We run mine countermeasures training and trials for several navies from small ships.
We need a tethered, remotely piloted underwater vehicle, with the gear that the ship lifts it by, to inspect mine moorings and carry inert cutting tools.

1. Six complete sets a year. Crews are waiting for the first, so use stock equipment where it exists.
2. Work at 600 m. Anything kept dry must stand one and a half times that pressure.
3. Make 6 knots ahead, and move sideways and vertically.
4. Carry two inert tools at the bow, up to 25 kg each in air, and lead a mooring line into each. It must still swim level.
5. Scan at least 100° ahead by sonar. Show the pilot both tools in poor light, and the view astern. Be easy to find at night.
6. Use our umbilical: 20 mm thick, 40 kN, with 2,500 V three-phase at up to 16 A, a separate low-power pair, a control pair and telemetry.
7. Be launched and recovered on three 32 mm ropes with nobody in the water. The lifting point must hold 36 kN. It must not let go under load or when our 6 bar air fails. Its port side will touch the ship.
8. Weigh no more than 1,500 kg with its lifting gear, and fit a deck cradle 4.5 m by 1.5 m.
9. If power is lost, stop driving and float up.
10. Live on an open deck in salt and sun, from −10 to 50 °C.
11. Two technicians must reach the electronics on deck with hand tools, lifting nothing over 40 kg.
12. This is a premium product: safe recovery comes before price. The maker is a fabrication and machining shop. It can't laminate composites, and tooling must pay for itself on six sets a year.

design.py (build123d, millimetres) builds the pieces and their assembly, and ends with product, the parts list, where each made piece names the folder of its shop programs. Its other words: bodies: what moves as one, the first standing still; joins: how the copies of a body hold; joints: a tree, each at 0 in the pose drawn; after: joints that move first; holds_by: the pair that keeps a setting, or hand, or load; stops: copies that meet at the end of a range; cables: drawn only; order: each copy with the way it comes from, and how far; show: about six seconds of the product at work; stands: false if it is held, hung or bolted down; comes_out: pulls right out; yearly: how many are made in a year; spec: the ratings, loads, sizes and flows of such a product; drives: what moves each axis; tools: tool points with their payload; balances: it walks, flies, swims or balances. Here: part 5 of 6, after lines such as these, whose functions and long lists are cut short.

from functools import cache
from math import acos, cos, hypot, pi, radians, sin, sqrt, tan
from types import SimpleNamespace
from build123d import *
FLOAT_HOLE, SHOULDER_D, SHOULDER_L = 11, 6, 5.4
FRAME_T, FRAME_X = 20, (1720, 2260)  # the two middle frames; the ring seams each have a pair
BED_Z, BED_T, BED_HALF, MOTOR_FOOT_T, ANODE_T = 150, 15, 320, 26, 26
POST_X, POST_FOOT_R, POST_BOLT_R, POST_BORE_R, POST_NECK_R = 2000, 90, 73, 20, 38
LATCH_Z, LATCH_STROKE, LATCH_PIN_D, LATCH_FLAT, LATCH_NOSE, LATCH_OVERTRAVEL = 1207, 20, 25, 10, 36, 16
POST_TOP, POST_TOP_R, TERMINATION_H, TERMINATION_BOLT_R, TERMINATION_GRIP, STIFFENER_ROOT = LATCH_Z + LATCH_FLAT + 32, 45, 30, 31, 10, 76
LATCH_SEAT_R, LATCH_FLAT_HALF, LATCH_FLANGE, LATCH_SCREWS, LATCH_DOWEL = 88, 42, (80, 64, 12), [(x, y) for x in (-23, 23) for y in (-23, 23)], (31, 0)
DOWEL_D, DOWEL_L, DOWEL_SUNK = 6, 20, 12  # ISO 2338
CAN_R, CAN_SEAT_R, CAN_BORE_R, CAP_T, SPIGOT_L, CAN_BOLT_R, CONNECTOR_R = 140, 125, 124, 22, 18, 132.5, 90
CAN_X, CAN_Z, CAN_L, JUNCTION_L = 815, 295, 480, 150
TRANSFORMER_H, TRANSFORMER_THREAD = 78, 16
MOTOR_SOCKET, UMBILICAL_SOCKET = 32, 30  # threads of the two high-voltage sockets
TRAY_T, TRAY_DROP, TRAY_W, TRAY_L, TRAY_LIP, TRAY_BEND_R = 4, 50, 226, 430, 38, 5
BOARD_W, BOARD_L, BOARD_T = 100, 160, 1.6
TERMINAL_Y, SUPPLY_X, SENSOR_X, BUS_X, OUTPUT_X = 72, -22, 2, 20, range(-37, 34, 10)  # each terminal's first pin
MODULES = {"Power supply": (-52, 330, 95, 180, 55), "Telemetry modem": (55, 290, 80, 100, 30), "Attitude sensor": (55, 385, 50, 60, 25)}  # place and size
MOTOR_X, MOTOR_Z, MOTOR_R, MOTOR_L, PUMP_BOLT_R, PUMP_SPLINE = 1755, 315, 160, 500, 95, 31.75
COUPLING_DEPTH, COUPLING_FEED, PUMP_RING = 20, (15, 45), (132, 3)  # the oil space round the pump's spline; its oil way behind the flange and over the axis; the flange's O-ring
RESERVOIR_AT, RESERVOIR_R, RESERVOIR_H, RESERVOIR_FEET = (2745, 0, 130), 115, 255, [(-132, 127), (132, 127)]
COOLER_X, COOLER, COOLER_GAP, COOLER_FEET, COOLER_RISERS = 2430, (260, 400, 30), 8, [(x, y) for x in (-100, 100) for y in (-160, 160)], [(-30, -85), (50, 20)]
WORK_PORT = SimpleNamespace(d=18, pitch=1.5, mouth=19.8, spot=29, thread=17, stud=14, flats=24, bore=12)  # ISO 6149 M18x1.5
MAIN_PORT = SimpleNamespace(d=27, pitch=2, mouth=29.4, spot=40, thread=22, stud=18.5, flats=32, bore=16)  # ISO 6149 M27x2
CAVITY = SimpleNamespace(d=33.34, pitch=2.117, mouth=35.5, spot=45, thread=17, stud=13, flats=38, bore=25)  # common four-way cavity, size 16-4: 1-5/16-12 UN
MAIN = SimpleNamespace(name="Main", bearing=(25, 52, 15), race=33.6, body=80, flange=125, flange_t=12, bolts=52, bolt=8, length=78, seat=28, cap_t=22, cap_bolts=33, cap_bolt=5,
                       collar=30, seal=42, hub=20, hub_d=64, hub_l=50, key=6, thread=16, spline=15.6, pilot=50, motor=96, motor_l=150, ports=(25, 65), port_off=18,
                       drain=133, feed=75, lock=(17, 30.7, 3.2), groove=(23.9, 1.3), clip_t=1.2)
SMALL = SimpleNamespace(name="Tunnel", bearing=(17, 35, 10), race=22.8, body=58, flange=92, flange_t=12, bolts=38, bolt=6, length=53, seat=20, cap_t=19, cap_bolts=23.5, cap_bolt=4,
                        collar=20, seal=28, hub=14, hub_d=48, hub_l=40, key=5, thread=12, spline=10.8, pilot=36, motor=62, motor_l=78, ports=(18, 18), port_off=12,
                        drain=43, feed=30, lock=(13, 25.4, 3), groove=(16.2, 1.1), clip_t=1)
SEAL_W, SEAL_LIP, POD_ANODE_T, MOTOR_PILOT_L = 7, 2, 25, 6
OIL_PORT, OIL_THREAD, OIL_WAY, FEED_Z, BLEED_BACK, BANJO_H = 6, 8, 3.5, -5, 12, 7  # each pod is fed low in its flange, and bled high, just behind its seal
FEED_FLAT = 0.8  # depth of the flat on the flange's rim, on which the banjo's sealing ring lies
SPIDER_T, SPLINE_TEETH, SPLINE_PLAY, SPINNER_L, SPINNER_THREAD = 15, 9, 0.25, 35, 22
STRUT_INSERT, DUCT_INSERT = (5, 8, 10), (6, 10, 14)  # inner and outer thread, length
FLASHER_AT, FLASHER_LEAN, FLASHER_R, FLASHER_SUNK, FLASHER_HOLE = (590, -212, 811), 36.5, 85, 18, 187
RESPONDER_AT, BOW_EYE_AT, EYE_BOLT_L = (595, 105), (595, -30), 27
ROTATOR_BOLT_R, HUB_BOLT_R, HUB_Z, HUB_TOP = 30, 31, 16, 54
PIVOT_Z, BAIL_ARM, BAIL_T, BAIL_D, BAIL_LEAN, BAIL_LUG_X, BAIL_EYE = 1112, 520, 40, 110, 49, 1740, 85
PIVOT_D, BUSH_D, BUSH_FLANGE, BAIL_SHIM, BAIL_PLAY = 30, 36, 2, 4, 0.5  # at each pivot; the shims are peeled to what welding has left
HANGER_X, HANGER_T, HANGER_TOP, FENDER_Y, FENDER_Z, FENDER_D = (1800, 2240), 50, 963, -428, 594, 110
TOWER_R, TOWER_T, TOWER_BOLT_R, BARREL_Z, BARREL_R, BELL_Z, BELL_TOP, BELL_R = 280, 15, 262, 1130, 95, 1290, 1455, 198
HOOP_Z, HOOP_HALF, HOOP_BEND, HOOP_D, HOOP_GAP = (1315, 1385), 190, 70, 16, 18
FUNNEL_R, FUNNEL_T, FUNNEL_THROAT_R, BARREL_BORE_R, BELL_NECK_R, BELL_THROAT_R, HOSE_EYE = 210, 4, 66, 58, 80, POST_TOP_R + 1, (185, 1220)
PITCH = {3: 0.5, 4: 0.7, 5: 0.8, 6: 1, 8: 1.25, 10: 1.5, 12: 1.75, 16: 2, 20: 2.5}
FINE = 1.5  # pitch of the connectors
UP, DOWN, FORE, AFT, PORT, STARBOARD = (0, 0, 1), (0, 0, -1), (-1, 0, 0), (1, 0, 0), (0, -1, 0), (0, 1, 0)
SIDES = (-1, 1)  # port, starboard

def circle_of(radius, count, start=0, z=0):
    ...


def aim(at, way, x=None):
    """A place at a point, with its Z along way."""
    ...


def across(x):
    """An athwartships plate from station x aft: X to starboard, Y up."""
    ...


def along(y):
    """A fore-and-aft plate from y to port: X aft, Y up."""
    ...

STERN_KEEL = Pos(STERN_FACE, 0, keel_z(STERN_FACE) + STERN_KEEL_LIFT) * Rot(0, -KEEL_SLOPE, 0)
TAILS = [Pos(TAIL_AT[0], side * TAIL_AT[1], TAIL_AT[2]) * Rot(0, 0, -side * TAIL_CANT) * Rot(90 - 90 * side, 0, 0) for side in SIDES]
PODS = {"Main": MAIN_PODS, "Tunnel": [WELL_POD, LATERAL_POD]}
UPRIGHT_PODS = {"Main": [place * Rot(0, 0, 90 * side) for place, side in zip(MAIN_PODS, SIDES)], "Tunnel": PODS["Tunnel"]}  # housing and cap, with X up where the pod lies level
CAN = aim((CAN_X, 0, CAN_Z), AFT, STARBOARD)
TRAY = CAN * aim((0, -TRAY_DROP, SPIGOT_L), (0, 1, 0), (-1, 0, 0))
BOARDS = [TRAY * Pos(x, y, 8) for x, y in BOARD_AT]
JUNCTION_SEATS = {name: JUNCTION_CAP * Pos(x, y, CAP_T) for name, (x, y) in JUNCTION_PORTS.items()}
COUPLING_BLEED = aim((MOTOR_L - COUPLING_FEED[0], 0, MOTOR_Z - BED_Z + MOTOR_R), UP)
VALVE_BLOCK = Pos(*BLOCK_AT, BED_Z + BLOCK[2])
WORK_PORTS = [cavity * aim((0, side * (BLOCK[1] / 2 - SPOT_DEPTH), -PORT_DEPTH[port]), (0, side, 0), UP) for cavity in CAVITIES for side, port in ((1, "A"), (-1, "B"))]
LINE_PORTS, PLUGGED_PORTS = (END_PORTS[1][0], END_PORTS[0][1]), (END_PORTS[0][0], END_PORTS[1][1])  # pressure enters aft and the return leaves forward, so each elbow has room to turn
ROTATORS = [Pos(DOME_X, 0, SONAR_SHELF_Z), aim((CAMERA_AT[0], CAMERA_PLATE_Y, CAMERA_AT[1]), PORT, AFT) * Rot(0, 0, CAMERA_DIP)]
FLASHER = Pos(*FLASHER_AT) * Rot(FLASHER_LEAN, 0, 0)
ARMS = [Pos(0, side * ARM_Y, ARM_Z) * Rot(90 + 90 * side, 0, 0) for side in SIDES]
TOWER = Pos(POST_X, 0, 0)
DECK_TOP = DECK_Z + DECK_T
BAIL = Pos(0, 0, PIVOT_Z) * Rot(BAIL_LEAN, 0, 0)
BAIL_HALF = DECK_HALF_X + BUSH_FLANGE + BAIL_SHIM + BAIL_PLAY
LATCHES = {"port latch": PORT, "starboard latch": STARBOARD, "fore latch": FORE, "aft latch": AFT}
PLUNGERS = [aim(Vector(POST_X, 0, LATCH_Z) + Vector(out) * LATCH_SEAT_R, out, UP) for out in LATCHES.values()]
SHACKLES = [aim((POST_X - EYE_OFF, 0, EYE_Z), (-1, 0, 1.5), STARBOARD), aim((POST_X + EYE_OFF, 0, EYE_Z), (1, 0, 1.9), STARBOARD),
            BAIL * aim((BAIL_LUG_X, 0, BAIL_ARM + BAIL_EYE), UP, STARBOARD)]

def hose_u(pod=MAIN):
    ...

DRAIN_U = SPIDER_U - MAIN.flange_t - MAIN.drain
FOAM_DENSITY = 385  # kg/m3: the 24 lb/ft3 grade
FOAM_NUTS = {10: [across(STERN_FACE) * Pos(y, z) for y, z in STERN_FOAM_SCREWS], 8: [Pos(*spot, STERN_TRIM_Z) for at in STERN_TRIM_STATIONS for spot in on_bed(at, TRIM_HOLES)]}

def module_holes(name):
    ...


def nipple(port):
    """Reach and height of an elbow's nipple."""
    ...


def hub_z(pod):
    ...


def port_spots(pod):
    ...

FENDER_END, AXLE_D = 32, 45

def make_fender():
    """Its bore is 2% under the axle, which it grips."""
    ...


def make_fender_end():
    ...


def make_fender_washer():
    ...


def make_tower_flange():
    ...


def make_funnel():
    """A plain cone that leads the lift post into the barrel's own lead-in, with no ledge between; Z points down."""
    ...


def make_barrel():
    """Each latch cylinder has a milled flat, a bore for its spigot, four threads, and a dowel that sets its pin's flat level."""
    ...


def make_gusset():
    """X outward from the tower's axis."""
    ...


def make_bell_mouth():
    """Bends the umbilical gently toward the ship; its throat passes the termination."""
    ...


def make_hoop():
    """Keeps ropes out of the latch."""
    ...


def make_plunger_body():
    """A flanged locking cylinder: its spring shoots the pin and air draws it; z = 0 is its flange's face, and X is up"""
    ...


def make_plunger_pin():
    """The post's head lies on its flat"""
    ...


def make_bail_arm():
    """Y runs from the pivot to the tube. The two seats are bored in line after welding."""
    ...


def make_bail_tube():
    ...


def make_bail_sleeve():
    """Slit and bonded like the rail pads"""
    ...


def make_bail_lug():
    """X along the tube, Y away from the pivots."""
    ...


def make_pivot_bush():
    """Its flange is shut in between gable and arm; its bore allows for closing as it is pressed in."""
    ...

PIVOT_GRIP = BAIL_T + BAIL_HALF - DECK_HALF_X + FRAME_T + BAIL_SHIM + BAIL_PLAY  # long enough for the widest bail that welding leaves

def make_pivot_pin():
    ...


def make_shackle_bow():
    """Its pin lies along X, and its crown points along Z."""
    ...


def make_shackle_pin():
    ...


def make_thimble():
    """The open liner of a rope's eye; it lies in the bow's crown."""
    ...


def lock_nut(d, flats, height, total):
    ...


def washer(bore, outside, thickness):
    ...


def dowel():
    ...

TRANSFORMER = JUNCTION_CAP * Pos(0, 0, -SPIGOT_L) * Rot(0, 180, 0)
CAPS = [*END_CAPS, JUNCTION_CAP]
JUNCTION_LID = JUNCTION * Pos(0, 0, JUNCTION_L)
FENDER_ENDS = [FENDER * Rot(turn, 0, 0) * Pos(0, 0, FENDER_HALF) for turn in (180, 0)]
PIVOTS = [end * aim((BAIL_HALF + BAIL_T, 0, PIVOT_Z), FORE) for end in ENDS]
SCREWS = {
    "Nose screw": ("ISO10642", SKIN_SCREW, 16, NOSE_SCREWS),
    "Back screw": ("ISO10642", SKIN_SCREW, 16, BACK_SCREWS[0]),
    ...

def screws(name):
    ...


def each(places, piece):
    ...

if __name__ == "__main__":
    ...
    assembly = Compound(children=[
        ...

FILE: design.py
        aim((HANGER_X[0] + HANGER_T / 2, FENDER_Y, FENDER_Z), AFT) * make_fender(),  # Fender-1
        *each([end * Pos(0, 0, -FENDER_END) for end in FENDER_ENDS], make_fender_end()),  # Fender end
        *each(FENDER_ENDS, make_fender_washer()),  # Fender washer
        Pos(POST_X, 0, DECK_TOP) * make_tower_flange(),  # Tower flange-1
        aim((POST_X, 0, BARREL_Z), DOWN) * make_funnel(),  # Funnel-1
        Pos(POST_X, 0, BARREL_Z) * make_barrel(),  # Barrel-1
        *each([TOWER * Rot(0, 0, turn) * along(FRAME_T / 2) for turn in range(45, 360, 90)], make_gusset()),  # Gusset
        *each([Pos(POST_X, 0, z) * Rot(0, 0, 180) for z in HOOP_Z], make_hoop()),  # Hoop
        Pos(POST_X, 0, BELL_Z) * make_bell_mouth(),  # Bell mouth-1
        *each(PLUNGERS, make_plunger_body()),  # Plunger body
        *each(PLUNGERS, make_plunger_pin()),  # Plunger pin
        *each([place * Pos(*LATCH_DOWEL, -DOWEL_SUNK) for place in PLUNGERS], dowel()),  # Latch dowel
        *screws("Latch screw"),  # Latch screw
        *each([BAIL * across(x) for x in (POST_X - BAIL_HALF - BAIL_T, POST_X + BAIL_HALF)], make_bail_arm()),  # Bail arm
        BAIL * aim((POST_X - BAIL_HALF, 0, BAIL_ARM), AFT, DOWN) * make_bail_tube(),  # Bail tube-1
        BAIL * aim((1870, 0, BAIL_ARM), AFT) * make_bail_sleeve(),  # Bail sleeve-1
        BAIL * Pos(BAIL_LUG_X, 0, BAIL_ARM) * along(FRAME_T / 2) * make_bail_lug(),  # Bail lug-1
        *each([pivot * Pos(0, 0, BAIL_T + BAIL_SHIM + BAIL_PLAY) for pivot in PIVOTS], make_pivot_bush()),  # Pivot bush
        *each([pivot * Pos(0, 0, BAIL_T) for pivot in PIVOTS], washer(30.5, 48, BAIL_SHIM)),  # Pivot shim
        *each(PIVOTS, make_pivot_pin()),  # Pivot pin
        *each([pivot * Pos(0, 0, PIVOT_GRIP) for pivot in PIVOTS], washer(21, 37, 3)),  # Pivot washer
        *each([pivot * Pos(0, 0, PIVOT_GRIP + 3) for pivot in PIVOTS], lock_nut(20, 30, 18, 24)),  # Pivot nut
        *each(SHACKLES, make_shackle_bow()),  # Shackle bow
        *each([place * aim((36, 0, 0), AFT) for place in SHACKLES], make_shackle_pin()),  # Shackle pin
        *each(SHACKLES, make_thimble()),  # Thimble
        *screws("Tower screw"),  # Tower screw
        *screws("Hanger bolt"),  # Hanger bolt
        *screws("Fender screw"),  # Fender screw
    ])


# ================================================================ the product
ORANGE, WHITE, GREY, BRONZE, TAN, BLACK = "#fb7c0a plastic", "white plastic", "#d4d2ce paint", "#6b5d45 paint", "#7a6c56 paint", "#17181a paint"
PLATE, BAR, STEEL = "aluminium 5052-H32", "aluminium 6061-T6", "stainless steel 316"
MADE = [  # material, finish, pieces
    ("ASA", ORANGE, "Nose fairing, Back fairing, Bow belly panel, Fore belly panel, Mid belly panel, Aft belly panel, Port stern fairing, Starboard stern fairing, Blister, Duct, "
                    "Port tailplane, Starboard tailplane, Cover flange, Fender washer, Skid"),
    ("PETG", ORANGE, "Well mouth, Port mouth, Starboard mouth, Flasher seat, Port root tip, Starboard root tip"),
    ("PVC", ORANGE, "Upper well, Lower well, Port tunnel, Starboard tunnel, Well collar, Lateral collar"),
    ("ASA", "#141518 plastic", "Sonar dome"),
    ("PETG", WHITE, "Port lamp hood, Starboard lamp hood, Stern guard"),
    (STEEL, "#efeee8 paint", "Main spinner, Tunnel spinner"),
    ("PVC", "#d9b48c plastic", "Rail cap"),
    (PLATE, "aluminium", "Nose frame, Bow frame, Well frame, Pump frame, Stern frame, Tail frame, Seam rail, Motor bed, Valve bed, Strongback web, Can saddle, Well spider, Lateral spider, "
                         "Sonar shelf, Camera plate, Beacon shelf, Stern shelf, Stern web, Sphere cradle, Electronics tray, Stern keel, Trim shelf, "
                         "Side girder, Seam strap, Fore keel rail, Mid keel rail, Spider knee, Foam ledge"),
    (BAR, "aluminium", "Foam bar, Lamp stalk, Fore sleeve, Aft sleeve, Strongback plate, Valve block, Sensor hub, Fender axle"),
    (BAR, "dark grey anodised aluminium", "Electronics tube, Junction tube, End cap, Junction cap, Junction lid, Main housing, Main seal cap, Tunnel housing, Tunnel seal cap"),
    (BAR, "#3c4043 paint", "Main spider"),
    (BAR, "#3a1f1c paint", "Arm socket"),
    (BAR, TAN, "Arm shank, Arm body, Arm brace"),
    (PLATE, TAN, "Arm boss"),
    (PLATE, "#2c2a24 paint", "Inner guide"),
    (STEEL, "#3b3526 paint", "Jaw plate, Whisker"),
    (STEEL, "stainless steel", "Lift post, Post foot, Main shaft, Tunnel shaft, Can strap, Sphere strap, Strap spacer, Flasher ring, Duct strip, Pivot pin, Fore spar, Aft spar"),
    (BAR, "black anodised aluminium", "Port propeller, Starboard propeller, Vertical propeller, Lateral propeller"),
    (PLATE, GREY, "Deck, Gable, Spine, Arch web, Top flange, Low flange, Bail lug, Hanger cheek"),
    (BAR, GREY, "Rail, Bail arm, Bail tube"),
    (BAR, "#f2581a paint", "Hanger"),
    (PLATE, BRONZE, "Hoop"),
    (PLATE, "#332e22 paint", "Tower flange, Gusset, Funnel"),
    (BAR, BRONZE, "Barrel, Bell mouth"),
    ("phosphor bronze", "bronze", "Pivot bush"),
    ("rubber EPDM", "black rubber", "Bumper, Fender, Fender end, Arch pad, Can liner, Sphere cushion, Sphere liner"),
    ("rubber EPDM", "#5f8a5c rubber", "Rail pad"),
    ("rubber EPDM", "#f2581a rubber", "Bail sleeve"),
    ("FR4", "green plastic", "Node board"),
    (BAR, "#fb7c0a paint", "Thrust cleat"),
]
FOAM_GRAMS = {"Nose foam": 14100, "Chin foam": 2000, "Bow foam": 25700, "Crown foam": 26700, "Leg foam": 12100, "Well foam": 7900,
              "Keel foam": 5600, "Bilge foam": 2900, "Motor foam": 1500, "Flank foam": 2200, "Side foam": 10200, "Strongback foam": 4600, "Aft foam": 24500, "Stern foam": 69600,
              "Port quarter foam": 6900, "Starboard quarter foam": 6900}


def thread(male, d, start, end, pitch=None):
    return {"male": male, "d": d, "pitch": pitch or PITCH[d], "from": list(start), "to": list(end)}


def threads_at(d, places, z0, z1):
    return [thread(False, d, (place * Pos(0, 0, z0)).position, (place * Pos(0, 0, z1)).position) for place in places]


def unit(name, grams, finish, material="aluminium", threads=()):
    return {"bought": name, "grams": grams, "finish": finish, "material": material, "threads": list(threads)}


def stud(d, length, pitch=None):
    return [thread(True, d, (0, 0, 0), (0, 0, -length), pitch)]


def standard(name, material=STEEL):
    return {"bought": name, "material": material, "finish": "black rubber" if "rubber" in material else "stainless steel"}


def module_unit(name, rating, grams):
    x, y = MODULES[name][:2]
    return unit(rating, grams, "#8a8f94 paint", threads=threads_at(4, [Pos(a - x, b - y) for a, b in module_holes(name)], 0, 10))


BLEED_PLUG = unit(f"taper socket plug M{OIL_PORT} with sealing coat", 1.2, "stainless steel", STEEL, [thread(True, OIL_PORT, (0, 0, -0.5), (0, 0, -6.5))])


def pod_units(pod, motor, grams, bearing):
    name = pod.name
    return {f"{name} motor": unit(motor, grams, "stainless steel", STEEL), f"{name} motor shaft": {"bought": motor, "material": "steel"},
            f"{name} inner ring": {"bought": f"BEARING {bearing}"}, f"{name} outer ring": {"bought": f"BEARING {bearing}"},
            f"{name} circlip": {"bought": f"circlip DIN 471 {pod.bearing[0]}", "material": "spring steel", "flexible": True},
            f"{name} seal": unit(f"pressure shaft seal {pod.collar}x{pod.seal}x{SEAL_W} FKM, 10 bar", 9, "black rubber", "rubber FKM"),
            f"{name} O-ring": standard(f"ORING {pod.bearing[1] - 3.2:g}x2", "rubber NBR"),
            f"{name} pilot O-ring": standard(f"ORING {pod.pilot}x2", "rubber NBR"),
            f"{name} feed banjo": unit(f"banjo hose fitting M{OIL_PORT} with sealing rings, for 4 mm hose", 8, "stainless steel", STEEL, stud(OIL_PORT, 6)),
            f"{name} bleed plug": BLEED_PLUG,
            f"{name} lock washer": unit(f"wedge-locking washer pair for M{pod.thread}, wide", 10, "stainless steel", STEEL),
            f"{name} key": unit(f"parallel key DIN 6885 A {pod.key}x{pod.key}x{pod.hub_l - 10}", pod.key * pod.key * pod.hub_l // 150, "stainless steel", STEEL)}


ROTATOR = "oil-filled subsea servo actuator, 24 V 15 W motor geared 100:1, 10 N m, RS-485"
TILT_UNIT = "oil-filled right-angle subsea servo actuator, 24 V 15 W motor geared 100:1, 10 N m, RS-485"
PLUNGER = f"flanged pneumatic locking cylinder, bore 40, stroke {LATCH_STROKE}, spring-extended, pin {LATCH_PIN_D} of cold-drawn 316, keyed to its flange"
TERMINATION_UNIT = "flanged potted umbilical strength termination 40 kN, with 5 kV 30 A plug whose insert turns to find the socket's key, and polyurethane bend stiffener"
PUMP_MOTOR = "submersible oil-filled induction motor 2500 V three-phase 45 kW 1750 rpm, with thermal cut-out contact and thermistor in its winding"
PISTON_PUMP = "pressure-compensated axial piston pump 63 cm3, 210 bar, 105 L/min"
SHACKLE = "screw-pin shackle 20 mm, 4.75 t, stainless"
BOUGHT = {
    **{name: standard(f"{kind} {d}x{length}" if kind == "TAPPING" else f"{kind} M{d}x{length}") for name, (kind, d, length, _) in SCREWS.items()},
    **{name: unit(f"low-head shoulder screw M{d}x{length}, shoulder {SHOULDER_D} x {SHOULDER_L}", 5, "stainless steel", STEEL, [thread(True, d, (0, 0, -SHOULDER_L), (0, 0, -length))])
       for name, (kind, d, length, _) in SCREWS.items() if kind == "SHOULDER"},
    **{name: unit(f"screw-in thread insert M{inner} in M{outer}, {length} long", grams, "stainless steel", STEEL, [thread(male, d, (0, 0, -0.2), (0, 0, -length)) for male, d in ((True, outer), (False, inner))])
       for name, (inner, outer, length), grams in (("Strut insert", STRUT_INSERT, 2.3), ("Duct insert", DUCT_INSERT, 5.4), ("Cleat insert", DUCT_INSERT, 5.4))},
    **{name: unit(f"syntactic foam float {grams / FOAM_DENSITY:.0f} L, {FOAM_DENSITY} kg/m3, rated 1000 m", grams, "#e3c65a paint", "resin") for name, grams in FOAM_GRAMS.items()},
    "Trim weight": unit("plastic-coated lead trim weight 6.5 kg, with steel bushes", 6500, "black plastic", "lead"),
    **pod_units(MAIN, "hydraulic axial piston motor 25 cm3, 210 bar, 11 kW", 5600, 6205),
    **pod_units(SMALL, "hydraulic axial piston motor 5 cm3, 210 bar, 4 kW", 1400, 6003),
    "Pump motor": unit(PUMP_MOTOR, 194000, "#2f3338 paint",
                       threads=threads_at(12, [aim((0, 0, MOTOR_Z - BED_Z), AFT, STARBOARD) * spot for spot in circle_of(PUMP_BOLT_R, 4, 45, MOTOR_L)], 0, -30)
                       + threads_at(OIL_PORT, [COUPLING_BLEED], 0, -OIL_THREAD)),
    "Pump O-ring": standard("ORING {}x{}".format(*PUMP_RING), "rubber NBR"), "Coupling bleed plug": BLEED_PLUG,
    "Relief valve": unit("pilot-operated pressure relief valve in a line body, set to 230 bar, 120 L/min", 1700, "dark grey anodised aluminium"),
    "Pump motor shaft": unit(PUMP_MOTOR, 1000, "steel", "steel"),
    "Pump": unit(PISTON_PUMP, 26300, "#34506e paint", "cast iron"),
    "Pump shaft": unit(PISTON_PUMP, 700, "steel", "steel"),
    "Compensator": unit("spring-loaded oil compensator 2.7 L, 0.7 bar, with level gauge", 5500, "black plastic", "acetal (POM)"),
    "Oil filter": unit("high-pressure oil filter 10 micron, 250 bar, 120 L/min, with element bypass", 7000, "stainless steel", STEEL),
    "Reservoir": unit("spring-loaded oil reservoir 8 L, 0.7 bar, with oil thermistor, filled", 12500, "black plastic", "acetal (POM)"),
    "Oil cooler": unit("finned-tube sea-water oil cooler, 15 kW at 40 K, 120 L/min", 7000, "stainless steel", STEEL),
    **{name: unit(f"proportional 4/3 cartridge valve, cavity 16-4, spring-centred, 24 V 1 A, {flow} L/min spool, submersible coils", 1500, BLACK, STEEL, stud(CAVITY.d, CAVITY.stud, CAVITY.pitch))
       for name, flow in (("Cartridge valve", 40), ("Tunnel valve", 10))},
    "Elbow": unit("adjustable hydraulic elbow fitting ISO 6149 M18x1.5", 90, "stainless steel", STEEL, stud(WORK_PORT.d, WORK_PORT.stud, WORK_PORT.pitch)),
    "Line elbow": unit("adjustable hydraulic elbow fitting ISO 6149 M27x2", 230, "stainless steel", STEEL, stud(MAIN_PORT.d, MAIN_PORT.stud, MAIN_PORT.pitch)),
    "Port plug": unit("hydraulic port plug ISO 6149 M27x2", 140, "stainless steel", STEEL, stud(MAIN_PORT.d, MAIN_PORT.stud, MAIN_PORT.pitch)),
    "Pod anode": unit("zinc segment anode with steel bushes", 380, "zinc", "zinc"),
    "Anode": unit("zinc disc anode 68 mm", 560, "zinc", "zinc"),
    "Can O-ring": standard("ORING 242x5", "rubber NBR"),
    "Connector": unit("keyed wet-mate bulkhead connector M16x1.5, 12 contacts and a coaxial, 300 V 6 A, 300 bar, anodised shell", 50, "dark grey anodised aluminium", threads=stud(16, 20, FINE)),
    "Supply connector": unit("keyed wet-mate bulkhead connector M16x1.5, large 3-pole shell, 600 V 15 A, 300 bar, anodised", 70, "dark grey anodised aluminium", threads=stud(16, 20, FINE)),
    "Motor socket": unit("high-voltage dry-mate bulkhead socket M32x1.5, three poles and earth, 5 kV 30 A, 300 bar, anodised shell", 260, "dark grey anodised aluminium",
                         threads=[*stud(MOTOR_SOCKET, 30, FINE), thread(True, 36, (0, 0, 14), (0, 0, 37), 2)]),
    "Motor plug": unit("high-voltage dry-mate right-angle plug, three poles and earth, 5 kV 30 A, 300 bar", 280, "#c8401e rubber", threads=[thread(False, 36, (0, 0, 16), (0, 0, 37), 2)]),
    "Umbilical socket": unit("high-voltage bulkhead socket M30x1.5, three motor poles, two supply poles, earth, a pilot pair and a coaxial, 5 kV 30 A, 300 bar, anodised shell", 240, "dark grey anodised aluminium",
                             threads=stud(UMBILICAL_SOCKET, 30, FINE)),
    "Umbilical termination": unit(TERMINATION_UNIT, 3100, "stainless steel", STEEL),
    "Bend stiffener": unit(TERMINATION_UNIT, 90, "black rubber", "TPU"),
    **dict.fromkeys(("Termination dowel", "Latch dowel"), standard(f"ISO2338 {DOWEL_D}x{DOWEL_L}")),
    "Transformer": unit("potted toroidal transformer 2500 V to 120 V, 800 VA, with primary fuse and thermal cut-out", 7500, "black plastic", "copper"),
    "Power supply": module_unit("Power supply", "power supply 120 V to 24 V DC 600 W, fused", 1400),
    "Telemetry modem": module_unit("Telemetry modem", "telemetry modem 24 V 8 W with two video inputs, Ethernet for the sonar and five isolated RS-485 ports", 300),
    "Attitude sensor": module_unit("Attitude sensor", "heading and attitude sensor 24 V 1 W", 90),
    "Standoff": standard("STANDOFF M3x8"),
    "Rotator case": unit(ROTATOR, 1500, BLACK, threads=threads_at(6, circle_of(ROTATOR_BOLT_R, 4, 45), 0, -14)),
    "Rotator shaft": unit(ROTATOR, 200, "stainless steel", STEEL),
    "Tilt case": unit(TILT_UNIT, 900, BLACK, threads=threads_at(6, circle_of(ROTATOR_BOLT_R, 4, 45), 0, -14)),
    "Tilt shaft": unit(TILT_UNIT, 200, "stainless steel", STEEL),
    "Set screw": standard("ISO4026 M6x12"),
    "Sonar array": unit("high-frequency imaging sonar head 24 V 40 W, 1000 m", 9000, "#202a38 plastic", threads=threads_at(5, circle_of(HUB_BOLT_R, 4, 45), 0, 12)),
    "Camera": unit("low-light subsea camera 24 V 5 W, 1000 m", 1500, BLACK, threads=threads_at(5, circle_of(HUB_BOLT_R, 4, 45), 0, 12)),
    "Lamp": unit("subsea flood lamp 24 V 75 W, 1000 m", 700, "stainless steel", threads=stud(12, 20)),
    "Responder": unit("acoustic responder with depth sensor and battery 24 V 3 W", 900, "black rubber", threads=stud(16, FRAME_T)),
    "Flasher mast": unit("self-contained xenon flasher on a sprung mast, with battery and pressure switch, 1000 m", 900, "#f08a30 plastic", threads=stud(16, FRAME_T)),
    "Bow eye": unit("eye bolt DIN 580 M16", 280, "stainless steel", STEEL, stud(16, EYE_BOLT_L)),
    "Flasher sphere": unit("xenon flasher with battery in a 170 mm glass sphere", 1400, "clear", "glass"),
    "Flasher lamp": unit("xenon flasher with battery in a 170 mm glass sphere", 900, "#f08a30 plastic", "ABS"),
    "Camera sphere": unit("low-light camera and lamp 24 V 55 W in a 240 mm glass sphere", 3400, "clear", "glass"),
    "Aft camera": unit("low-light camera and lamp 24 V 55 W in a 240 mm glass sphere", 2200, "chrome"),
    "Hanger nut": standard("ISO7040 M16"), "Pivot shim": unit("laminated shim washer 30.5 x 48, peeled to fit", 34, "stainless steel", STEEL),
    "Spider washer": unit("large washer ISO 7093 for M6", 3, "stainless steel", STEEL), "Spar washer": unit("large washer ISO 7093 for M8", 6, "stainless steel", STEEL),
    "Brace shim": unit("laminated shim washer 14.5 x 40, peeled to fit", 9, "stainless steel", STEEL),

    "Arm nut": standard("ISO7040 M10"), "Pivot washer": standard("ISO7089 M20"), "Pivot nut": standard("ISO7040 M20"),
    "Plunger body": unit(PLUNGER, 950, "stainless steel", STEEL),
    "Plunger pin": unit(PLUNGER, 360, "stainless steel", STEEL),
    "Shackle bow": unit(SHACKLE, 900, "stainless steel", STEEL, [thread(False, 24, (-12, 0, 0), (-36, 0, 0), 3)]),
    "Shackle pin": unit(SHACKLE, 380, "stainless steel", STEEL, [thread(True, 24, (0, 0, -46), (0, 0, -72), 3)]),
    "Thimble": unit("rope thimble for 32 mm rope", 600, "#4c6238 paint", STEEL),
}
PIECES = {name: {"folder": name.lower().replace(" ", "_"), "material": material, "finish": finish} for material, finish, names in MADE for name in names.split(", ")}
PIECES |= BOUGHT
PIECES["Stern foam"]["threads"] = [nut for d, places in FOAM_NUTS.items() for nut in threads_at(d, places, 0, 40)]
for pod in (MAIN, SMALL):
    tip = hub_z(pod) + pod.hub_l
    PIECES[f"{pod.name} shaft"]["threads"] = [thread(True, pod.thread, (0, 0, tip), (0, 0, tip + 24))]
    PIECES[f"{pod.name} spinner"]["threads"] = [thread(False, pod.thread, (0, 0, 0), (0, 0, SPINNER_THREAD))]


def copies(name, first=1, last=None):
    last = last or (len(SCREWS[name][3]) if name in SCREWS else first)
    return [f"{name}-{k}" for k in range(first, last + 1)]


def some(text):
    """Copies from a list such as 'Rail 2, Deck': each name with its count, or all the screws of that name."""
    items = [(item.rsplit(" ", 1) if item[-1].isdigit() else (item, 0)) for item in text.split(", ")]
    return [copy for name, count in items for copy in copies(name, 1, int(count))]


def at(place, x=0, y=0, z=0):
    return [round(v, 2) for v in (place * Pos(x, y, z)).position]


def way(place, x=0, y=0, z=1):
    return [round(v, 5) + 0 for v in (place * Pos(x, y, z)).position - place.position]


def put(names, side, travel=300):
    return {"put": names.split(", ") if isinstance(names, str) else names, "from": list(side), "travel": travel}


def steer(names, *moves):
    """A way in of several straight moves, given from its place outward."""
    return {"put": names.split(", "), "path": [list(move) for move in moves]}


def drive(name, first=1, last=None):
    """Steps that drive screws home, those that lie parallel together."""
    *_, length, seats = SCREWS[name]
    steps = {}
    for copy in copies(name, first, last):
        steps.setdefault(tuple(way(seats[int(copy.rpartition("-")[2]) - 1])), []).append(copy)
    return [put(names, side, length + 2) for side, names in steps.items()]


def group(name, *steps):
    return {"group": name, "steps": [s for step in steps for s in (step if isinstance(step, list) else [step])]}


def first(name):
    return {"put": [name]}


def wound(names):
    return {"put": names, "in_place": "wound"}


# thruster: pod, its number, propeller, motor's torque in N m at 190 bar (the valve and hoses take 20), speed in rpm
THRUSTERS = {"port thruster": (MAIN, 1, "Port propeller-1", 70, 1500), "starboard thruster": (MAIN, 2, "Starboard propeller-1", 70, 1500),
             "vertical thruster": (SMALL, 1, "Vertical propeller-1", 13.5, 1800), "lateral thruster": (SMALL, 2, "Lateral propeller-1", 13.5, 2500)}


def rotor(pod, k, prop, *_):
    return [prop, *copies(f"{pod.name} inner ring", 2 * k - 1, 2 * k), *(f"{pod.name} {part}-{k}" for part in ("shaft", "motor shaft", "circlip", "key", "lock washer", "spinner"))]


def pod_joins(pod, k, prop, *_):
    n = pod.name
    return [*([ring, f"{n} shaft-{k}", "press"] for ring in copies(f"{n} inner ring", 2 * k - 1, 2 * k)), [f"{n} circlip-{k}", f"{n} shaft-{k}", "snap"], [f"{n} seal-{k}", f"{n} seal cap-{k}", "press"]]


def pod_steps(name):
    """Bearings on the shaft, shaft in the housing, cap and seal; then spider, motor and propeller."""
    pod, k, prop, *_ = THRUSTERS[name]
    n, place, upright = pod.name, PODS[pod.name][k - 1], UPRIGHT_PODS[pod.name][k - 1]
    nose, back = way(place), way(place, z=-1)
    bench = [group(f"{name} shaft", first(f"{n} shaft-{k}"), [put(f"{n} inner ring-{j}, {n} outer ring-{j}", back, 60) for j in (2 * k, 2 * k - 1)], put(f"{n} circlip-{k}", back, 20)),
             group(f"{name} cap", first(f"{n} seal cap-{k}"), put(f"{n} O-ring-{k}", back, 30), put(f"{n} seal-{k}", back, 45), put(f"{n} bleed plug-{k}", way(upright, 1, 0, 0), 10)),
             group(f"{name} pod", first(f"{n} housing-{k}"), put(f"@{name} shaft", nose, 90), put(f"@{name} cap", nose, 130), drive(f"{n} cap screw", 4 * k - 3, 4 * k),
                   put(f"{n} feed banjo-{k}", way(upright, -1, 0, 0), 10), put(f"{n} key-{k}", way(place, 1, 0, 0), 10))]
    fitting = [put(f"@{name} pod", back, hub_z(pod) + pod.hub_l + 30), put(f"{n} pilot O-ring-{k}", back, 10), put(f"{n} motor-{k}, {n} motor shaft-{k}", back, 45),
               *([put(f"Pod anode-{2 * k - 1 + j}", way(place, 0, side, 0), 40) for j, side in enumerate((1, -1))] if pod is MAIN else []),
               put(copies(f"{n} motor screw", 4 * k - 3, 4 * k), back, 520), put(prop, nose, pod.hub_l + 30), put(f"{n} lock washer-{k}", nose, 28), put(f"{n} spinner-{k}", nose, 28)]
    return bench, fitting


def tail_steps(k):
    side, name, tail = SIDES[k - 1], ("port", "starboard")[k - 1], TAILS[k - 1]
    bench, fitting = pod_steps(f"{name} thruster")
    duct = group(f"{name} duct", first(f"Duct-{k}"), put(copies("Strut insert", 2 * k - 1, 2 * k), way(tail, -1, 0, 0), 15), put(copies("Duct insert", 2 * k - 1, 2 * k), way(tail, 0, 1, 0), 20))
    return [*bench, duct, group(f"{name} drive", first(f"Main spider-{k}"), fitting, put(f"@{name} duct", way(tail, 1, 0, 0), 200), drive("Strut screw", 2 * k - 1, 2 * k)),
            group(f"{name} tail", first(f"{name.title()} tailplane-1"), put(copies("Cleat insert", 4 * k - 3, 4 * k), UP, 30), put(copies("Thrust cleat", 2 * k - 1, 2 * k), UP, 20),
                  drive("Cleat screw", 4 * k - 3, 4 * k), put(f"@{name} drive", DOWN, 250),
                  steer(", ".join(copies("Spider washer", 2 * k - 1, 2 * k)), (0, 0, 20), way(tail, -20, 0, 0), (0, 0, 200)),
                  drive("Spider screw", 2 * k - 1, 2 * k), drive("Duct screw", 2 * k - 1, 2 * k),
                  put(f"Duct strip-{k}", way(tail, 0, 1, 0), 60), drive("Strip screw", 7 * k - 6, 7 * k), put(f"Bumper-{k}", way(tail, 0, 1, 0), 40), drive("Bumper screw", 7 * k - 6, 7 * k),
                  put(f"Blister-{k}", UP, 80), put(f"Cover flange-{k}", DOWN, 80), put(f"Blister-{k + 2}", DOWN, 80), drive("Cover screw", 5 * k - 4, 5 * k)),
            put(f"@{name} tail", (0, side, 0), 400), put(copies("Spar washer", 2 * k - 1, 2 * k), UP, 10), *drive("Spar screw", 2 * k - 1, 2 * k)]


def cap_steps(k, cap, connectors):
    return [first(cap), put(f"Can O-ring-{k}", way(CAPS[k - 1], z=-1), 15), put(connectors, way(CAPS[k - 1]), 55)]


def pipe_steps(k, pipe, collar, side, *moves):
    """A pipe gets its collar on the bench, and is screwed to its spider."""
    return [group(f"pipe {k}", first(pipe), put(collar, [-v for v in side], 20)), steer(f"@pipe {k}", *moves), *drive("Collar screw", 4 * k - 3, 4 * k)]


def sensor_steps(k, actuator, sensor):
    place = ROTATORS[k - 1]
    return [put(f"{actuator} case-1, {actuator} shaft-1", way(place, z=-1), 60), *drive("Rotator screw", 4 * k - 3, 4 * k),
            group(f"sensor {k}", first(sensor), put(f"Sensor hub-{k}", way(place, z=-1), 20), drive("Hub screw", 4 * k - 3, 4 * k)),
            put(f"@sensor {k}", way(place), 42), put(f"Set screw-{k}", way(place, 1, 0, 0), 14)]


def arm_steps(k, jaw):
    """Each arm goes into its socket alone."""
    return [group(f"arm {k}", first(f"Arm body-{k}"), put(f"Arm shank-{k}", AFT, 60), put(f"Arm boss-{k}", UP, 20), put(f"Inner guide-{k}", UP, 80), drive("Guide screw", 2 * k - 1, 2 * k),
                  put(jaw, DOWN, 30), drive("Jaw screw", 2 * k - 1, 2 * k)),
            put(f"@arm {k}", FORE, 400), *drive("Arm bolt", k, k), put(f"Arm nut-{k}", way(ARMS[k - 1], 0, 1, 0), 25)]


def shackle_steps(k):
    place = SHACKLES[k - 1]
    return [group(f"shackle {k}", first(f"Shackle bow-{k}"), put(f"Thimble-{k}", way(place, z=-1), 220)), put(f"@shackle {k}", way(place), 90), put(f"Shackle pin-{k}", way(place, 1, 0, 0), 75)]


def chain(names, how):
    return [[a, b, how] for a, b in zip(names, names[1:])]


def all_to(names, others, how):
    return [[a, b, how] for a in names for b in others]


def pairs(names, others, how):
    return [[a, b, how] for a, b in zip(names, others)]


WELDS = [  # MIG fillets in aluminium, TIG in stainless
    *chain(some("Nose frame, Bow frame"), "weld"), *chain(some("Stern frame, Tail frame"), "weld"),
    *all_to(some("Fore keel rail 2"), some("Bow frame, Well frame, Spider knee"), "weld"),
    *all_to(some("Motor bed, Mid keel rail 2, Strongback web 2"), some("Well frame, Pump frame"), "weld"), *all_to(some("Mid keel rail 2"), ["Motor bed-1"], "weld"),
    *all_to(["Valve bed-1"], some("Pump frame, Stern frame"), "weld"),
    *all_to(some("Seam rail 2, Side girder 2"), some("Bow frame, Well frame, Pump frame, Stern frame"), "weld"), *pairs(some("Side girder 2"), some("Seam rail 2"), "weld"),
    *all_to(some("Can saddle 2"), some("Fore keel rail 2"), "weld"),
    ["Well frame-1", "Well spider-1", "weld"], *chain(some("Spider knee, Lateral spider, Fore keel rail"), "weld"),
    *pairs(some("Seam strap 6"), 3 * ["Side girder-1"] + 3 * ["Side girder-2"], "weld"),
    *pairs(some("Seam strap 6"), [f"{bay} keel rail-{k}" for k in (1, 2) for bay in ("Fore", "Fore", "Mid")], "weld"),
    *pairs(some("Foam ledge 8"), [f"{frame} frame-1" for frame in ("Well", "Pump", "Pump", "Stern") for _ in SIDES], "weld"),
    *all_to(some("Sonar shelf, Camera plate, Beacon shelf, Trim shelf, Lamp stalk 2, Arm socket 2"), ["Nose frame-1"], "weld"), ["Camera plate-1", "Sonar shelf-1", "weld"],
    *all_to(some("Stern shelf, Stern web, Stern keel"), ["Tail frame-1"], "weld"), *all_to(some("Stern web, Fore sleeve, Aft sleeve"), ["Stern shelf-1"], "weld"), ["Sphere cradle-1", "Stern web-1", "weld"],
    ["Lift post-1", "Post foot-1", "weld"],
    *pairs(some("Arm shank 2"), some("Arm body 2"), "weld"), *pairs(some("Arm boss 2"), some("Arm body 2"), "weld"), ["Whisker-1", "Jaw plate-1", "weld"],
    *all_to(some("Rail 2, Gable 2"), ["Deck-1"], "weld"), *pairs(some("Spine 2"), some("Gable 2"), "weld"), *pairs(some("Low flange 2"), some("Spine 2"), "weld"),
    *[[f"Arch web-{k}", other, "weld"] for k, rail in zip((1, 2, 3, 4), (1, 2, 2, 1)) for other in (f"Spine-{(k + 1) // 2}", f"Low flange-{(k + 1) // 2}", f"Top flange-{k}", f"Rail-{rail}")],
    *all_to(some("Hanger cheek 4"), some("Deck, Rail"), "weld"),
    *all_to(["Funnel-1"], some("Tower flange, Barrel"), "weld"), *all_to(some("Gusset 4"), some("Tower flange, Barrel, Hoop 2, Bell mouth"), "weld"),
    *all_to(["Bail tube-1"], some("Bail arm 2, Bail lug"), "weld"),
]
BONDS = [  # epoxy on foam and spars, solvent on the pipes, polyurethane sealant on the skin; the foam under the back is only held down by its bars, and lifts out
    *pairs(some("Fore spar, Aft spar"), some("Fore sleeve, Aft sleeve"), "glue"),
    *all_to(some("Leg foam 2"), ["Bow frame-1"], "glue"), *all_to(some("Fore keel rail 2"), ["Keel foam-1"], "glue"), *all_to(some("Chin foam 2"), ["Nose frame-1"], "glue"),
    *all_to(some("Well foam 2, Flank foam, Strongback foam"), ["Well frame-1"], "glue"), ["Motor foam-1", "Side foam-2", "glue"], ["Strongback foam-2", "Pump frame-1", "glue"],
    ["Bilge foam-1", "Motor bed-1", "glue"], ["Nose foam-1", "Sonar shelf-1", "glue"], *all_to(some("Port quarter foam, Starboard quarter foam"), ["Stern shelf-1"], "glue"),
    *pairs(some("Lower well, Upper well, Port tunnel, Starboard tunnel"), some("Well collar 2, Lateral collar 2"), "glue"),
    *all_to(some("Well mouth, Port mouth, Starboard mouth, Port root tip, Starboard root tip"), ["Back fairing-1"], "glue"),
    *pairs(some("Skid 6"), 2 * some("Fore belly panel, Mid belly panel, Aft belly panel"), "glue"),
    *all_to(some("Sonar dome, Port lamp hood, Starboard lamp hood, Flasher seat"), ["Nose fairing-1"], "glue"),
    *pairs(some("Blister 4"), some("Port tailplane, Starboard tailplane, Cover flange 2"), "glue"),
    *pairs(some("Can liner 2, Sphere cushion, Sphere liner"), some("Can strap 2, Sphere cradle, Sphere strap"), "glue"), ["Flasher sphere-1", "Flasher seat-1", "glue"],
    *pairs(some("Arch pad 2"), some("Low flange 2"), "glue"), ["Bail sleeve-1", "Bail tube-1", "glue"],
    *pairs(some("Rail pad 4, Rail cap 4"), 2 * ["Rail-2", "Rail-1", "Rail-1", "Rail-2"], "glue"),
]
FITS = [
    *[join for thruster in THRUSTERS.values() for join in pod_joins(*thruster)], *all_to(some("Standoff 8"), ["Electronics tray-1"], "press"),
    *pairs(some("Pivot bush 2"), some("Gable 2"), "press"), *pairs(some("Pivot pin 2"), some("Bail arm 2"), "press"),
    ["Termination dowel-1", "Lift post-1", "press"], *all_to(some("Latch dowel 4"), ["Barrel-1"], "press"),
    *all_to(some("Can liner 2"), ["Electronics tube-1"], "clamp"),
    *pairs(some("Thimble 3"), some("Shackle bow 3"), "linked"),
]

ORDER = group(
    "vehicle",
    # the frame is welded in a jig
    first("Well frame-1"), put(some("Fore keel rail 2"), FORE), put("Bow frame-1", FORE), put("Motor bed-1, Strongback web-1, Strongback web-2", AFT), put(some("Mid keel rail 2"), AFT), put("Pump frame-1", AFT),
    put("Valve bed-1", AFT), put("Stern frame-1", AFT), put("Side girder-1", PORT), put("Side girder-2", STARBOARD), put("Seam rail-1", PORT), put("Seam rail-2", STARBOARD),
    put("Nose frame-1", FORE), put("Tail frame-1", AFT), put(some("Seam strap 6"), way(STERN_KEEL, z=-1)), put(some("Foam ledge 8"), UP, 420), put("Stern keel-1", AFT),
    put("Can saddle-1, Can saddle-2, Lateral spider-1", UP, 800), steer("Spider knee-1", (0, 0, 45), (0, 100, 0), (0, 0, 750)), put("Well spider-1", UP, 800),
    put(some("Sonar shelf, Beacon shelf, Trim shelf, Lamp stalk 2, Arm socket 2"), FORE), put("Camera plate-1", FORE, 700),
    put("Stern shelf-1", AFT), put("Fore sleeve-1, Aft sleeve-1", UP), put("Stern web-1", UP), put("Sphere cradle-1", UP), put("Fore spar-1, Aft spar-1", PORT, 750),
    # hydraulic plant
    group("power unit", {"put": some("Pump motor, Pump motor shaft")}, put("Pump O-ring-1", AFT, 10), put(some("Pump, Pump shaft"), AFT, 70), drive("Pump screw"), put("Coupling bleed plug-1", UP, 10)),
    put("@power unit", AFT, 1800), drive("Motor foot screw"), put(some("Anode 4"), UP, 30), drive("Anode screw"),
    [steer(f"Compensator-{k}", (0, -15 * side, 0), (0, 0, 750)) for k, side in enumerate(SIDES, 1)], drive("Compensator screw"),
    put("Relief valve-1", UP, 750), drive("Relief screw"), put("Oil filter-1", UP, 800), drive("Filter screw"),
    group("valve pack", first("Valve block-1"), put(some("Tunnel valve 2, Cartridge valve 2"), UP, 105), put([f"Elbow-{k}" for k in (1, 3, 5, 7)], STARBOARD, 15), put([f"Elbow-{k}" for k in (2, 4, 6, 8)], PORT, 15),
          put("Line elbow-1, Port plug-2", AFT, 20), put("Line elbow-2, Port plug-1", FORE, 20)), put("@valve pack", AFT, 1200), drive("Block screw"),
    put("Oil cooler-1", DOWN, 200), drive("Cooler screw"), put("Reservoir-1", way(STERN_KEEL, 1, 0, 0), 900), drive("Reservoir screw"),
    # lift post and junction can
    put(some("Strongback foam 2"), UP, 450),
    group("junction cap", cap_steps(3, "Junction cap-1", "Connector-12, Connector-13, Supply connector-2, Motor socket-1"), put("Transformer-1", UP, 30), drive("Transformer screw"), drive("Earth screw", 2, 2)),
    group("junction lid", first("Junction lid-1"), put("Can O-ring-4", DOWN, 15), put("Umbilical socket-1", UP, 55)), group("post", first("Post foot-1"), put("Lift post-1", UP, 30), put("Termination dowel-1", UP, 15)),
    group("strongback", first("Junction tube-1"), put("@junction cap", DOWN, 120), drive("Cap screw", 17, 24), put("@junction lid", UP, 30), put("Strongback plate-1", UP, 120), drive("Lid screw"),
          put("@post", UP, 100), drive("Post screw")), put("@strongback", UP, 400), drive("Strongback screw"), put("Motor plug-1", DOWN, 25),
    # electronics can
    group("tray", first("Electronics tray-1"), put(some("Standoff 8"), DOWN, 12), put(some("Power supply, Telemetry modem, Attitude sensor"), UP, 30), drive("Module screw")),
    group("front cap", cap_steps(1, "End cap-1", some("Connector 6")), put("@tray", UP, 200), drive("Tray screw"), put(some("Node board 2"), UP, 30), drive("Board screw")),
    group("aft cap", cap_steps(2, "End cap-2", [*copies("Connector", 7, 11), "Supply connector-1"]), drive("Earth screw", 1, 1)),
    group("electronics can", first("Electronics tube-1"), put("@front cap", FORE, 470), put("@aft cap", AFT, 30), drive("Cap screw", 1, 16)),
    # tunnel thrusters
    put(some("Leg foam 2"), UP, 850), put(some("Well foam 2"), UP, 850), put("Flank foam-1", UP, 600),
    *pod_steps("vertical thruster"), *pod_steps("lateral thruster"),
    pipe_steps(1, "Lower well-1", "Well collar-1", DOWN, (0, 0, -500)), pipe_steps(2, "Upper well-1", "Well collar-2", UP, (0, 0, 450)),
    pipe_steps(3, "Port tunnel-1", "Lateral collar-1", PORT, (0, -300, 0)), pipe_steps(4, "Starboard tunnel-1", "Lateral collar-2", STARBOARD, (0, 103, 0), (0, 0, 18), (0, 500, 0)),
    # sensors
    sensor_steps(1, "Rotator", "Sonar array-1"), sensor_steps(2, "Tilt", "Camera-1"), put(some("Lamp 2"), FORE, 25),
    # foam and trim
    put("Stern foam-1", AFT, 900), steer(", ".join(copies("Foam screw")), (-90, 0, 0), (0, 0, 750)), put("Nose foam-1", PORT, 700),
    put("Keel foam-1, Bilge foam-1", DOWN),
    put("Chin foam-1", PORT), put("Chin foam-2", STARBOARD),
    put("Port quarter foam-1", PORT, 520), put("Starboard quarter foam-1", STARBOARD, 520), put("Sphere cushion-1", UP, 100), put(copies("Trim weight", 5, 7), DOWN, 150), drive("Trim screw", 9, 14),
    # skin
    [group(name, first(f"{name} panel-1"), put([f"Skid-{k}", f"Skid-{k + 3}"], DOWN, 30)) for k, name in enumerate(("Fore belly", "Mid belly", "Aft belly"), 1)],
    put("Bow belly panel-1", DOWN, 500), [put(f"@{name} belly", DOWN, 500) for name in ("Fore", "Mid", "Aft")], drive("Belly screw"), drive("Belly shoulder screw"),
    group("nose", first("Nose fairing-1"), put("Sonar dome-1", AFT, 800), put(some("Port lamp hood, Starboard lamp hood"), FORE, 250)), put("@nose", FORE, 750), drive("Nose screw"),
    put("Responder-1, Bow eye-1, Flasher mast-1", UP, 80), put("Flasher seat-1", way(FLASHER), 100), put("Flasher sphere-1, Flasher lamp-1", way(FLASHER), 130), put("Flasher ring-1", way(FLASHER), 80), drive("Flasher screw"),
    put("Port stern fairing-1", PORT, 520), put("Starboard stern fairing-1", STARBOARD, 520), drive("Stern screw"), drive("Stern shoulder screw"),
    put("Stern guard-1", (0.6, 0, 0.8), 200), drive("Guard screw"),
    put("Camera sphere-1, Aft camera-1", UP, 150), put(some("Strap spacer 2"), UP, 90), put("Sphere liner-1", UP, 160), put("Sphere strap-1", UP, 160), drive("Sphere screw"), tail_steps(1), tail_steps(2),
    # bow arms
    group("port jaw", first("Jaw plate-1"), put("Whisker-1", DOWN, 30)),
    arm_steps(1, "@port jaw"), arm_steps(2, "Jaw plate-2"), put("Arm brace-1", DOWN, 150), put(some("Brace shim 2"), DOWN, 60), drive("Brace screw"),
    # what is serviced on deck goes in last: the bow's weights from below; the can, tilted under the lateral tunnel; the floats, their bars, and the back
    put(some("Trim weight 4"), DOWN, 150), drive("Trim screw", 1, 8),
    {**steer("@electronics can", (-115, 0, 80), (0, 0, 750)), "turn": {"at": [1245, 0, 345], "axis": STARBOARD, "angle": 60}},
    [step for k in (1, 2) for step in (group(f"can strap {k}", first(f"Can strap-{k}"), put(f"Can liner-{k}", DOWN, 190)), put(f"@can strap {k}", UP, 700))], drive("Can strap screw"),
    group("starboard float", first("Side foam-2"), put("Motor foam-1", DOWN, 20)),
    [put([name], UP, 600) for name in (*some("Bow foam 2, Crown foam, Side foam, Aft foam"), "@starboard float")], put(some("Foam bar 2"), UP, 150), drive("Foam bar screw"),
    group("back", first("Back fairing-1"), put("Well mouth-1", UP, 100), put("Port mouth-1, Port root tip-1", PORT, 60), put("Starboard mouth-1, Starboard root tip-1", STARBOARD, 60)),
    put("@back", UP, 1100), drive("Back screw"), drive("Back shoulder screw"),
    # umbilical, threaded through the handling frame's bell mouth beforehand
    put("Umbilical termination-1, Bend stiffener-1", UP, 470), drive("Termination screw"),
    # handling frame
    group("tower", first("Tower flange-1"), put("Funnel-1", UP, 30), put("Barrel-1", UP, 30), put(some("Gusset 4"), UP, 400), put(some("Hoop 2"), UP, 150), put("Bell mouth-1", UP, 160),
          [put(f"Latch dowel-{k}", out, 15) for k, out in enumerate(LATCHES.values(), 1)]),
    group("bail", first("Bail tube-1"), put("Bail lug-1", way(BAIL), 30), put("Bail arm-1", FORE, 30), put("Bail arm-2", AFT, 30), wound(["Bail sleeve-1"])),
    group("fender", first("Fender axle-1"), put("Fender-1", AFT, 500), put("Hanger-1", FORE, 100), put("Hanger-2", AFT, 100), put("Fender end-1", FORE, 40), put("Fender end-2", AFT, 40),
          put("Fender washer-1", FORE, 20), put("Fender washer-2", AFT, 20), drive("Fender screw")),
    group("handling frame", first("Deck-1"), put(some("Gable 2"), UP, 30), put(some("Rail 2"), DOWN, 30), put(some("Hanger cheek 4"), PORT, 60), put("Spine-1", FORE, 500), put("Spine-2", AFT, 500), put(some("Low flange 2"), DOWN, 150),
          put("Arch web-1, Arch web-2", FORE, 150), put("Arch web-3, Arch web-4", AFT, 150), put(some("Top flange 4"), UP, 250), wound(some("Rail pad 4")), put(some("Arch pad 2"), DOWN, 100),
          put("Rail cap-1, Rail cap-2", FORE, 30), put("Rail cap-3, Rail cap-4", AFT, 30), put("Pivot bush-1", FORE, 30), put("Pivot bush-2", AFT, 30),
          put("@tower", UP, 250), drive("Tower screw"), put("@fender", PORT, 200), drive("Hanger bolt"),
          put("Hanger nut-1, Hanger nut-2", AFT, 30), put("Hanger nut-3, Hanger nut-4", FORE, 30), put("@bail", way(BAIL), 300), put(some("Pivot shim 2"), UP, 70),
          [steer(f"Pivot pin-{k}", (105 * end, 0, 0), (0, 0, 400)) for k, end in enumerate(SIDES, 1)],
          put("Pivot washer-1", AFT, 35), put("Pivot washer-2", FORE, 35), put("Pivot nut-1", AFT, 30), put("Pivot nut-2", FORE, 30), shackle_steps(1), shackle_steps(2), shackle_steps(3)),
    put("@handling frame", UP, 750), [steer(f"Plunger body-{k}, Plunger pin-{k}", Vector(out) * 158, *([(0, 450, 0)] if out[0] else [])) for k, out in enumerate(LATCHES.values(), 1)],
    drive("Latch screw", 1, 8), [steer(", ".join(copies("Latch screw", k, k + 3)), (140 * end, 0, 0), (0, 450, 0)) for k, end in zip((9, 13), SIDES)],
)["steps"]


def lead(d, finish, corners, body="hull", end_body=None):
    """A cable or hose along straight runs, with bends of a little over three diameters."""
    spots = [Vector(*corner) for corner in corners]
    runs = [(b - a).normalized() for a, b in zip(spots, spots[1:])]
    through = [(spots[0], runs[0])]
    for spot, before, after in zip(spots[1:], runs, runs[1:]):
        back = 3.3 * d * tan(acos(max(-1, min(1, before.dot(after)))) / 2)
        through += [(spot - before * back, before), (spot + after * back, after)]
    through.append((spots[-1], runs[-1]))
    through = [p for p, q in zip(through, [*through[1:], None]) if q is None or (q[0] - p[0]).length > 2]
    bodies = [body] * (len(through) - 1) + [end_body or body]
    return {"d": d, "finish": finish, "through": [[b, [round(v, 1) for v in spot], [round(v, 3) for v in run]] for b, (spot, run) in zip(bodies, through)]}


def can_plug(k, end):
    """The tip of a connector on the electronics can, and the end of a first straight run from it."""
    spot = (CAN * circle_of(CONNECTOR_R, 6)[k]).position
    tip = CAN_X - CAP_T - 42 if end < 0 else CAN_X + CAN_L + CAP_T + 42
    return (tip, spot.Y, spot.Z), (tip + end * (68 if end < 0 else 45), spot.Y, spot.Z)


def valve_port(k, side):
    """The end of a work port's nipple: side 0 is inboard."""
    reach, height = nipple(WORK_PORT)
    return at(VALVE_BLOCK * WORK_PORTS[2 * k + side], reach, 0, height)


def tunnel_hose(k, side, height, place, spot, *way_there):
    x, y, _ = start = valve_port(k, side)
    end = at(place, -26, spot * SMALL.port_off, -SMALL.flange_t - SMALL.motor_l - SMALL.ports[0])
    return lead(13, HOSE, [start, (x, y, height), *((a or end[0], b or end[1], height) for a, b in way_there), end])


def main_hose(k, side, *way_there):
    x, y, _ = start = valve_port(2 + k, side)
    u, v = hose_u()[side], port_spots(MAIN)[side][0] - 26
    top = at(TAILS[k], u, -330)
    return lead(19, HOSE, [start, (x, y, way_there[0][2]), *way_there, (*top[:2], 500 + 35 * side), top, at(TAILS[k], u, v)])


def main_drain(k):
    top = at(TAILS[k], DRAIN_U, -345)
    y = 22 * SIDES[k]
    return lead(13, HOSE, [at(TAILS[k], DRAIN_U, 5 - MAIN.motor / 2), top, (*top[:2], 585), (2820, y, 490), (2820, y, RESERVOIR_AT[2] + RESERVOIR_H)])


def pod_feed(pod, place):
    """From the second drain port of a motor's case to the banjo on its pod."""
    out, z = pod.flange / 2 - FEED_FLAT + BANJO_H, -pod.flange_t - pod.feed
    return lead(6, HOSE, [at(place, 5 - pod.motor / 2, 0, z), at(place, -out, 0, z), at(place, -out, 0, FEED_Z - 10)])


def earth(*corners):
    return lead(4, "#7fae2a plastic", corners)


def rope(k, end):
    return lead(32, "#cdb391 fabric", [at(SHACKLES[k], z=190), at(SHACKLES[k], z=260), end], "handling frame")


def hoop_over(d, start, end, height, finish=None):
    """A wire that rises from one terminal and drops onto another."""
    return lead(d, finish or WIRE, [start, (*start[:2], height), (*end[:2], height), end])


def terminal(board, x, edge):
    return at(BOARDS[board], x, edge * TERMINAL_Y, BOARD_T)


def supply_wire(board, start, height):
    """From the power supply, down past the board's end and into the mouth of its inlet terminal."""
    drop, mouth = (at(BOARDS[board], SUPPLY_X, TERMINAL_Y + y, BOARD_T + 5) for y in (20, 5.5))
    return lead(3.6, WIRE, [start, (*start[:2], height), (*drop[:2], height), drop, mouth])


def data_wire(k, x):
    """From the modem, over the boards, to the back of a front connector."""
    start, (_, y, z) = at(MODEM_TOP, x, -20), can_plug(k, -1)[0]
    way_down = [(*at(TRAY, -y / 9 * 1.4, 39)[:2], height) for height in (345, z)] if z < CAN_Z - TRAY_DROP else [(CAN_X + 75, y, max(z, 345))]
    return lead(3, DATA, [start, (*start[:2], 345), *way_down, (CAN_X + 34, y, z), (CAN_X - 2, y, z)])


def to_can_end(k, end, start, finish=None):
    """A wire inside the can, from a terminal to the back of a connector."""
    _, y, z = can_plug(k, end)[0]
    back = CAN_X - 2 if end < 0 else CAN_X + CAN_L + 2
    if z < CAN_Z - TRAY_DROP:  # through the hole in the tray
        slot = at(TRAY, -y / 9, 35)[:2]
        return lead(3, WIRE, [start, (*start[:2], 285), (*slot, 285), (*slot, z), (back + 36, y, z), (back, y, z)])
    z_over = max(z, 325)
    return lead(3, finish or WIRE, [start, (*start[:2], z_over), *([(back - end * 60, y, z_over)] if z < z_over else []), (back - end * 36, y, z), (back, y, z)])


HOSE, LEAD, WIRE, DATA = "black rubber", "#20242a rubber", "#b3261e plastic", "#2f62b5 plastic"
TERMINATION, MOTOR_TAILS = (at(seat, z=-CAP_T - SPIGOT_L - 12) for seat in (JUNCTION_LID * Pos(0, 0, CAP_T), JUNCTION_SEATS["motor"]))
SUPPLY_TOP, MODEM_TOP, ATTITUDE_TOP = (TRAY * Pos(x, y, TRAY_T + height) for x, y, _, _, height in MODULES.values())
BELL_CORNER, UMBILICAL_WAY = Vector(POST_X, 0, BELL_TOP - 70), Vector(cos(radians(42)), 0, sin(radians(42)))
EARTH_HEADS = [at(seat, z=6) for seat in SCREWS["Earth screw"][3]]
FLASHER_PLUG = [at(FLASHER, z=-FLASHER_SUNK - z) for z in (140, 93)]
TRANSFORMER_TOP, RESERVOIR = TRANSFORMER * Pos(0, 0, TRANSFORMER_H), Pos(*RESERVOIR_AT)
PRESSURE_IN, RETURN_OUT = (at(VALVE_BLOCK * port, nipple(MAIN_PORT)[0], 0, nipple(MAIN_PORT)[1]) for port in LINE_PORTS)
COOLER_IN, COOLER_OUT = ((COOLER_X + x + side * 20, y, RETURN_OUT[2]) for (x, y), side in zip(COOLER_RISERS, SIDES))
AIR_RING = [(POST_X + x, y, HOSE_EYE[1]) for x, y in ((75, -187), (187, -75), (187, 75), (75, 187), (-75, 187), (-187, 75))]
# Supply rails
#   2500 V three-phase, 14 A: a frequency drive with a sine filter, the ship's transformer and contactor, the umbilical, its 5 kV plug and socket in the lift post, the junction can,
#     and the 5 kV socket, plug and four-core lead to the pump motor. No other connector has their sizes.
#     The stop buttons at the console and the winch, and the insulation monitor, open that contactor, which stops the pump and so every thruster.
#   Pilot loop, 24 V 50 mA from the ship: the contactor's hold circuit, the umbilical's pilot pair, the junction can, the pilot lead, and the cut-out contact in the motor's winding.
#     It opens the contactor at 130 C, or if a plug is drawn. The winding's thermistor shares the pilot lead, and goes on by the port lead to the starboard board, which warns the pilot.
#   2500 V single-phase, 0.3 A: a switch of its own on the ship, which the stop buttons open too, and its own pair in the umbilical, to the transformer. So the electronics run on deck with the motor off.
#     The umbilical's earth goes to a screw in the junction can, and from there to the pump motor and, in the starboard lead, to the electronics can.
#   120 V, 6 A: the transformer in the junction can, the starboard lead on its two three-pole connectors, the power supply in the electronics can.
#   24 V, 25 A, fused: the power supply, to the modem, the attitude sensor and both node boards (20 A fuses; each output is switched high and has a 5 A fuse).
#     Starboard board, 12.5 A at the most: sonar, both rotators, camera, both lamps (3.1 A each), responder with flasher, and the aft camera with its lamp.
#     Port board, by the aft cap: the eight valve coils (1 A each, four at a time; the valves spring to neutral), and the reservoir's thermistor in the same lead.
#   Data and video (blue): the umbilical, the port lead and the modem. From the modem one wire goes to each sensor's connector, and on in that sensor's lead:
#     video from both cameras, Ethernet from the sonar, and isolated RS-485 to each rotator, the responder, the attitude sensor, and the two boards.
#   Oil, 210 bar, 105 L/min: pump, relief valve (it opens to the reservoir at 230 bar, and passes the whole flow at 240), filter, valve block,
#     two hoses to each thruster's motor, then cooler, reservoir and pump. The cooler sheds the 14 kW that the valves throttle at cruise.
#     The cases of the pump and of each main motor drain to the reservoir by hoses of their own (8 mm bore, under 0.1 bar), which holds them 0.7 bar over the sea.
#     The tunnel motors drain to the port compensator, which feeds the pump's inlet; the starboard one serves the pump motor and the pump's coupling.
#     A short hose from each thruster motor's case fills its pod and keeps it at the case's pressure. Pods and coupling are bled by their plugs when the oil is filled.
#   Air, 6 bar, from the ship: the four latch cylinders. Each pulls 400 N, and until the post's head has its lip, only friction keeps them from drawing their pins while the vehicle hangs on them.
#   A lead with several cores is drawn as one, and tees, lugs, cable ties, chafe sleeves and the blanks on two spare connectors are left off
CABLES = [
    # umbilical in its tapering bend stiffener, lifting ropes and the latch's air hose, as far as they are near the vehicle
    lead(40, HOSE, [(POST_X, 0, POST_TOP + STIFFENER_ROOT), BELL_CORNER, BELL_CORNER + UMBILICAL_WAY * 80]),
    lead(30, HOSE, [BELL_CORNER + UMBILICAL_WAY * 80, BELL_CORNER + UMBILICAL_WAY * 210]),
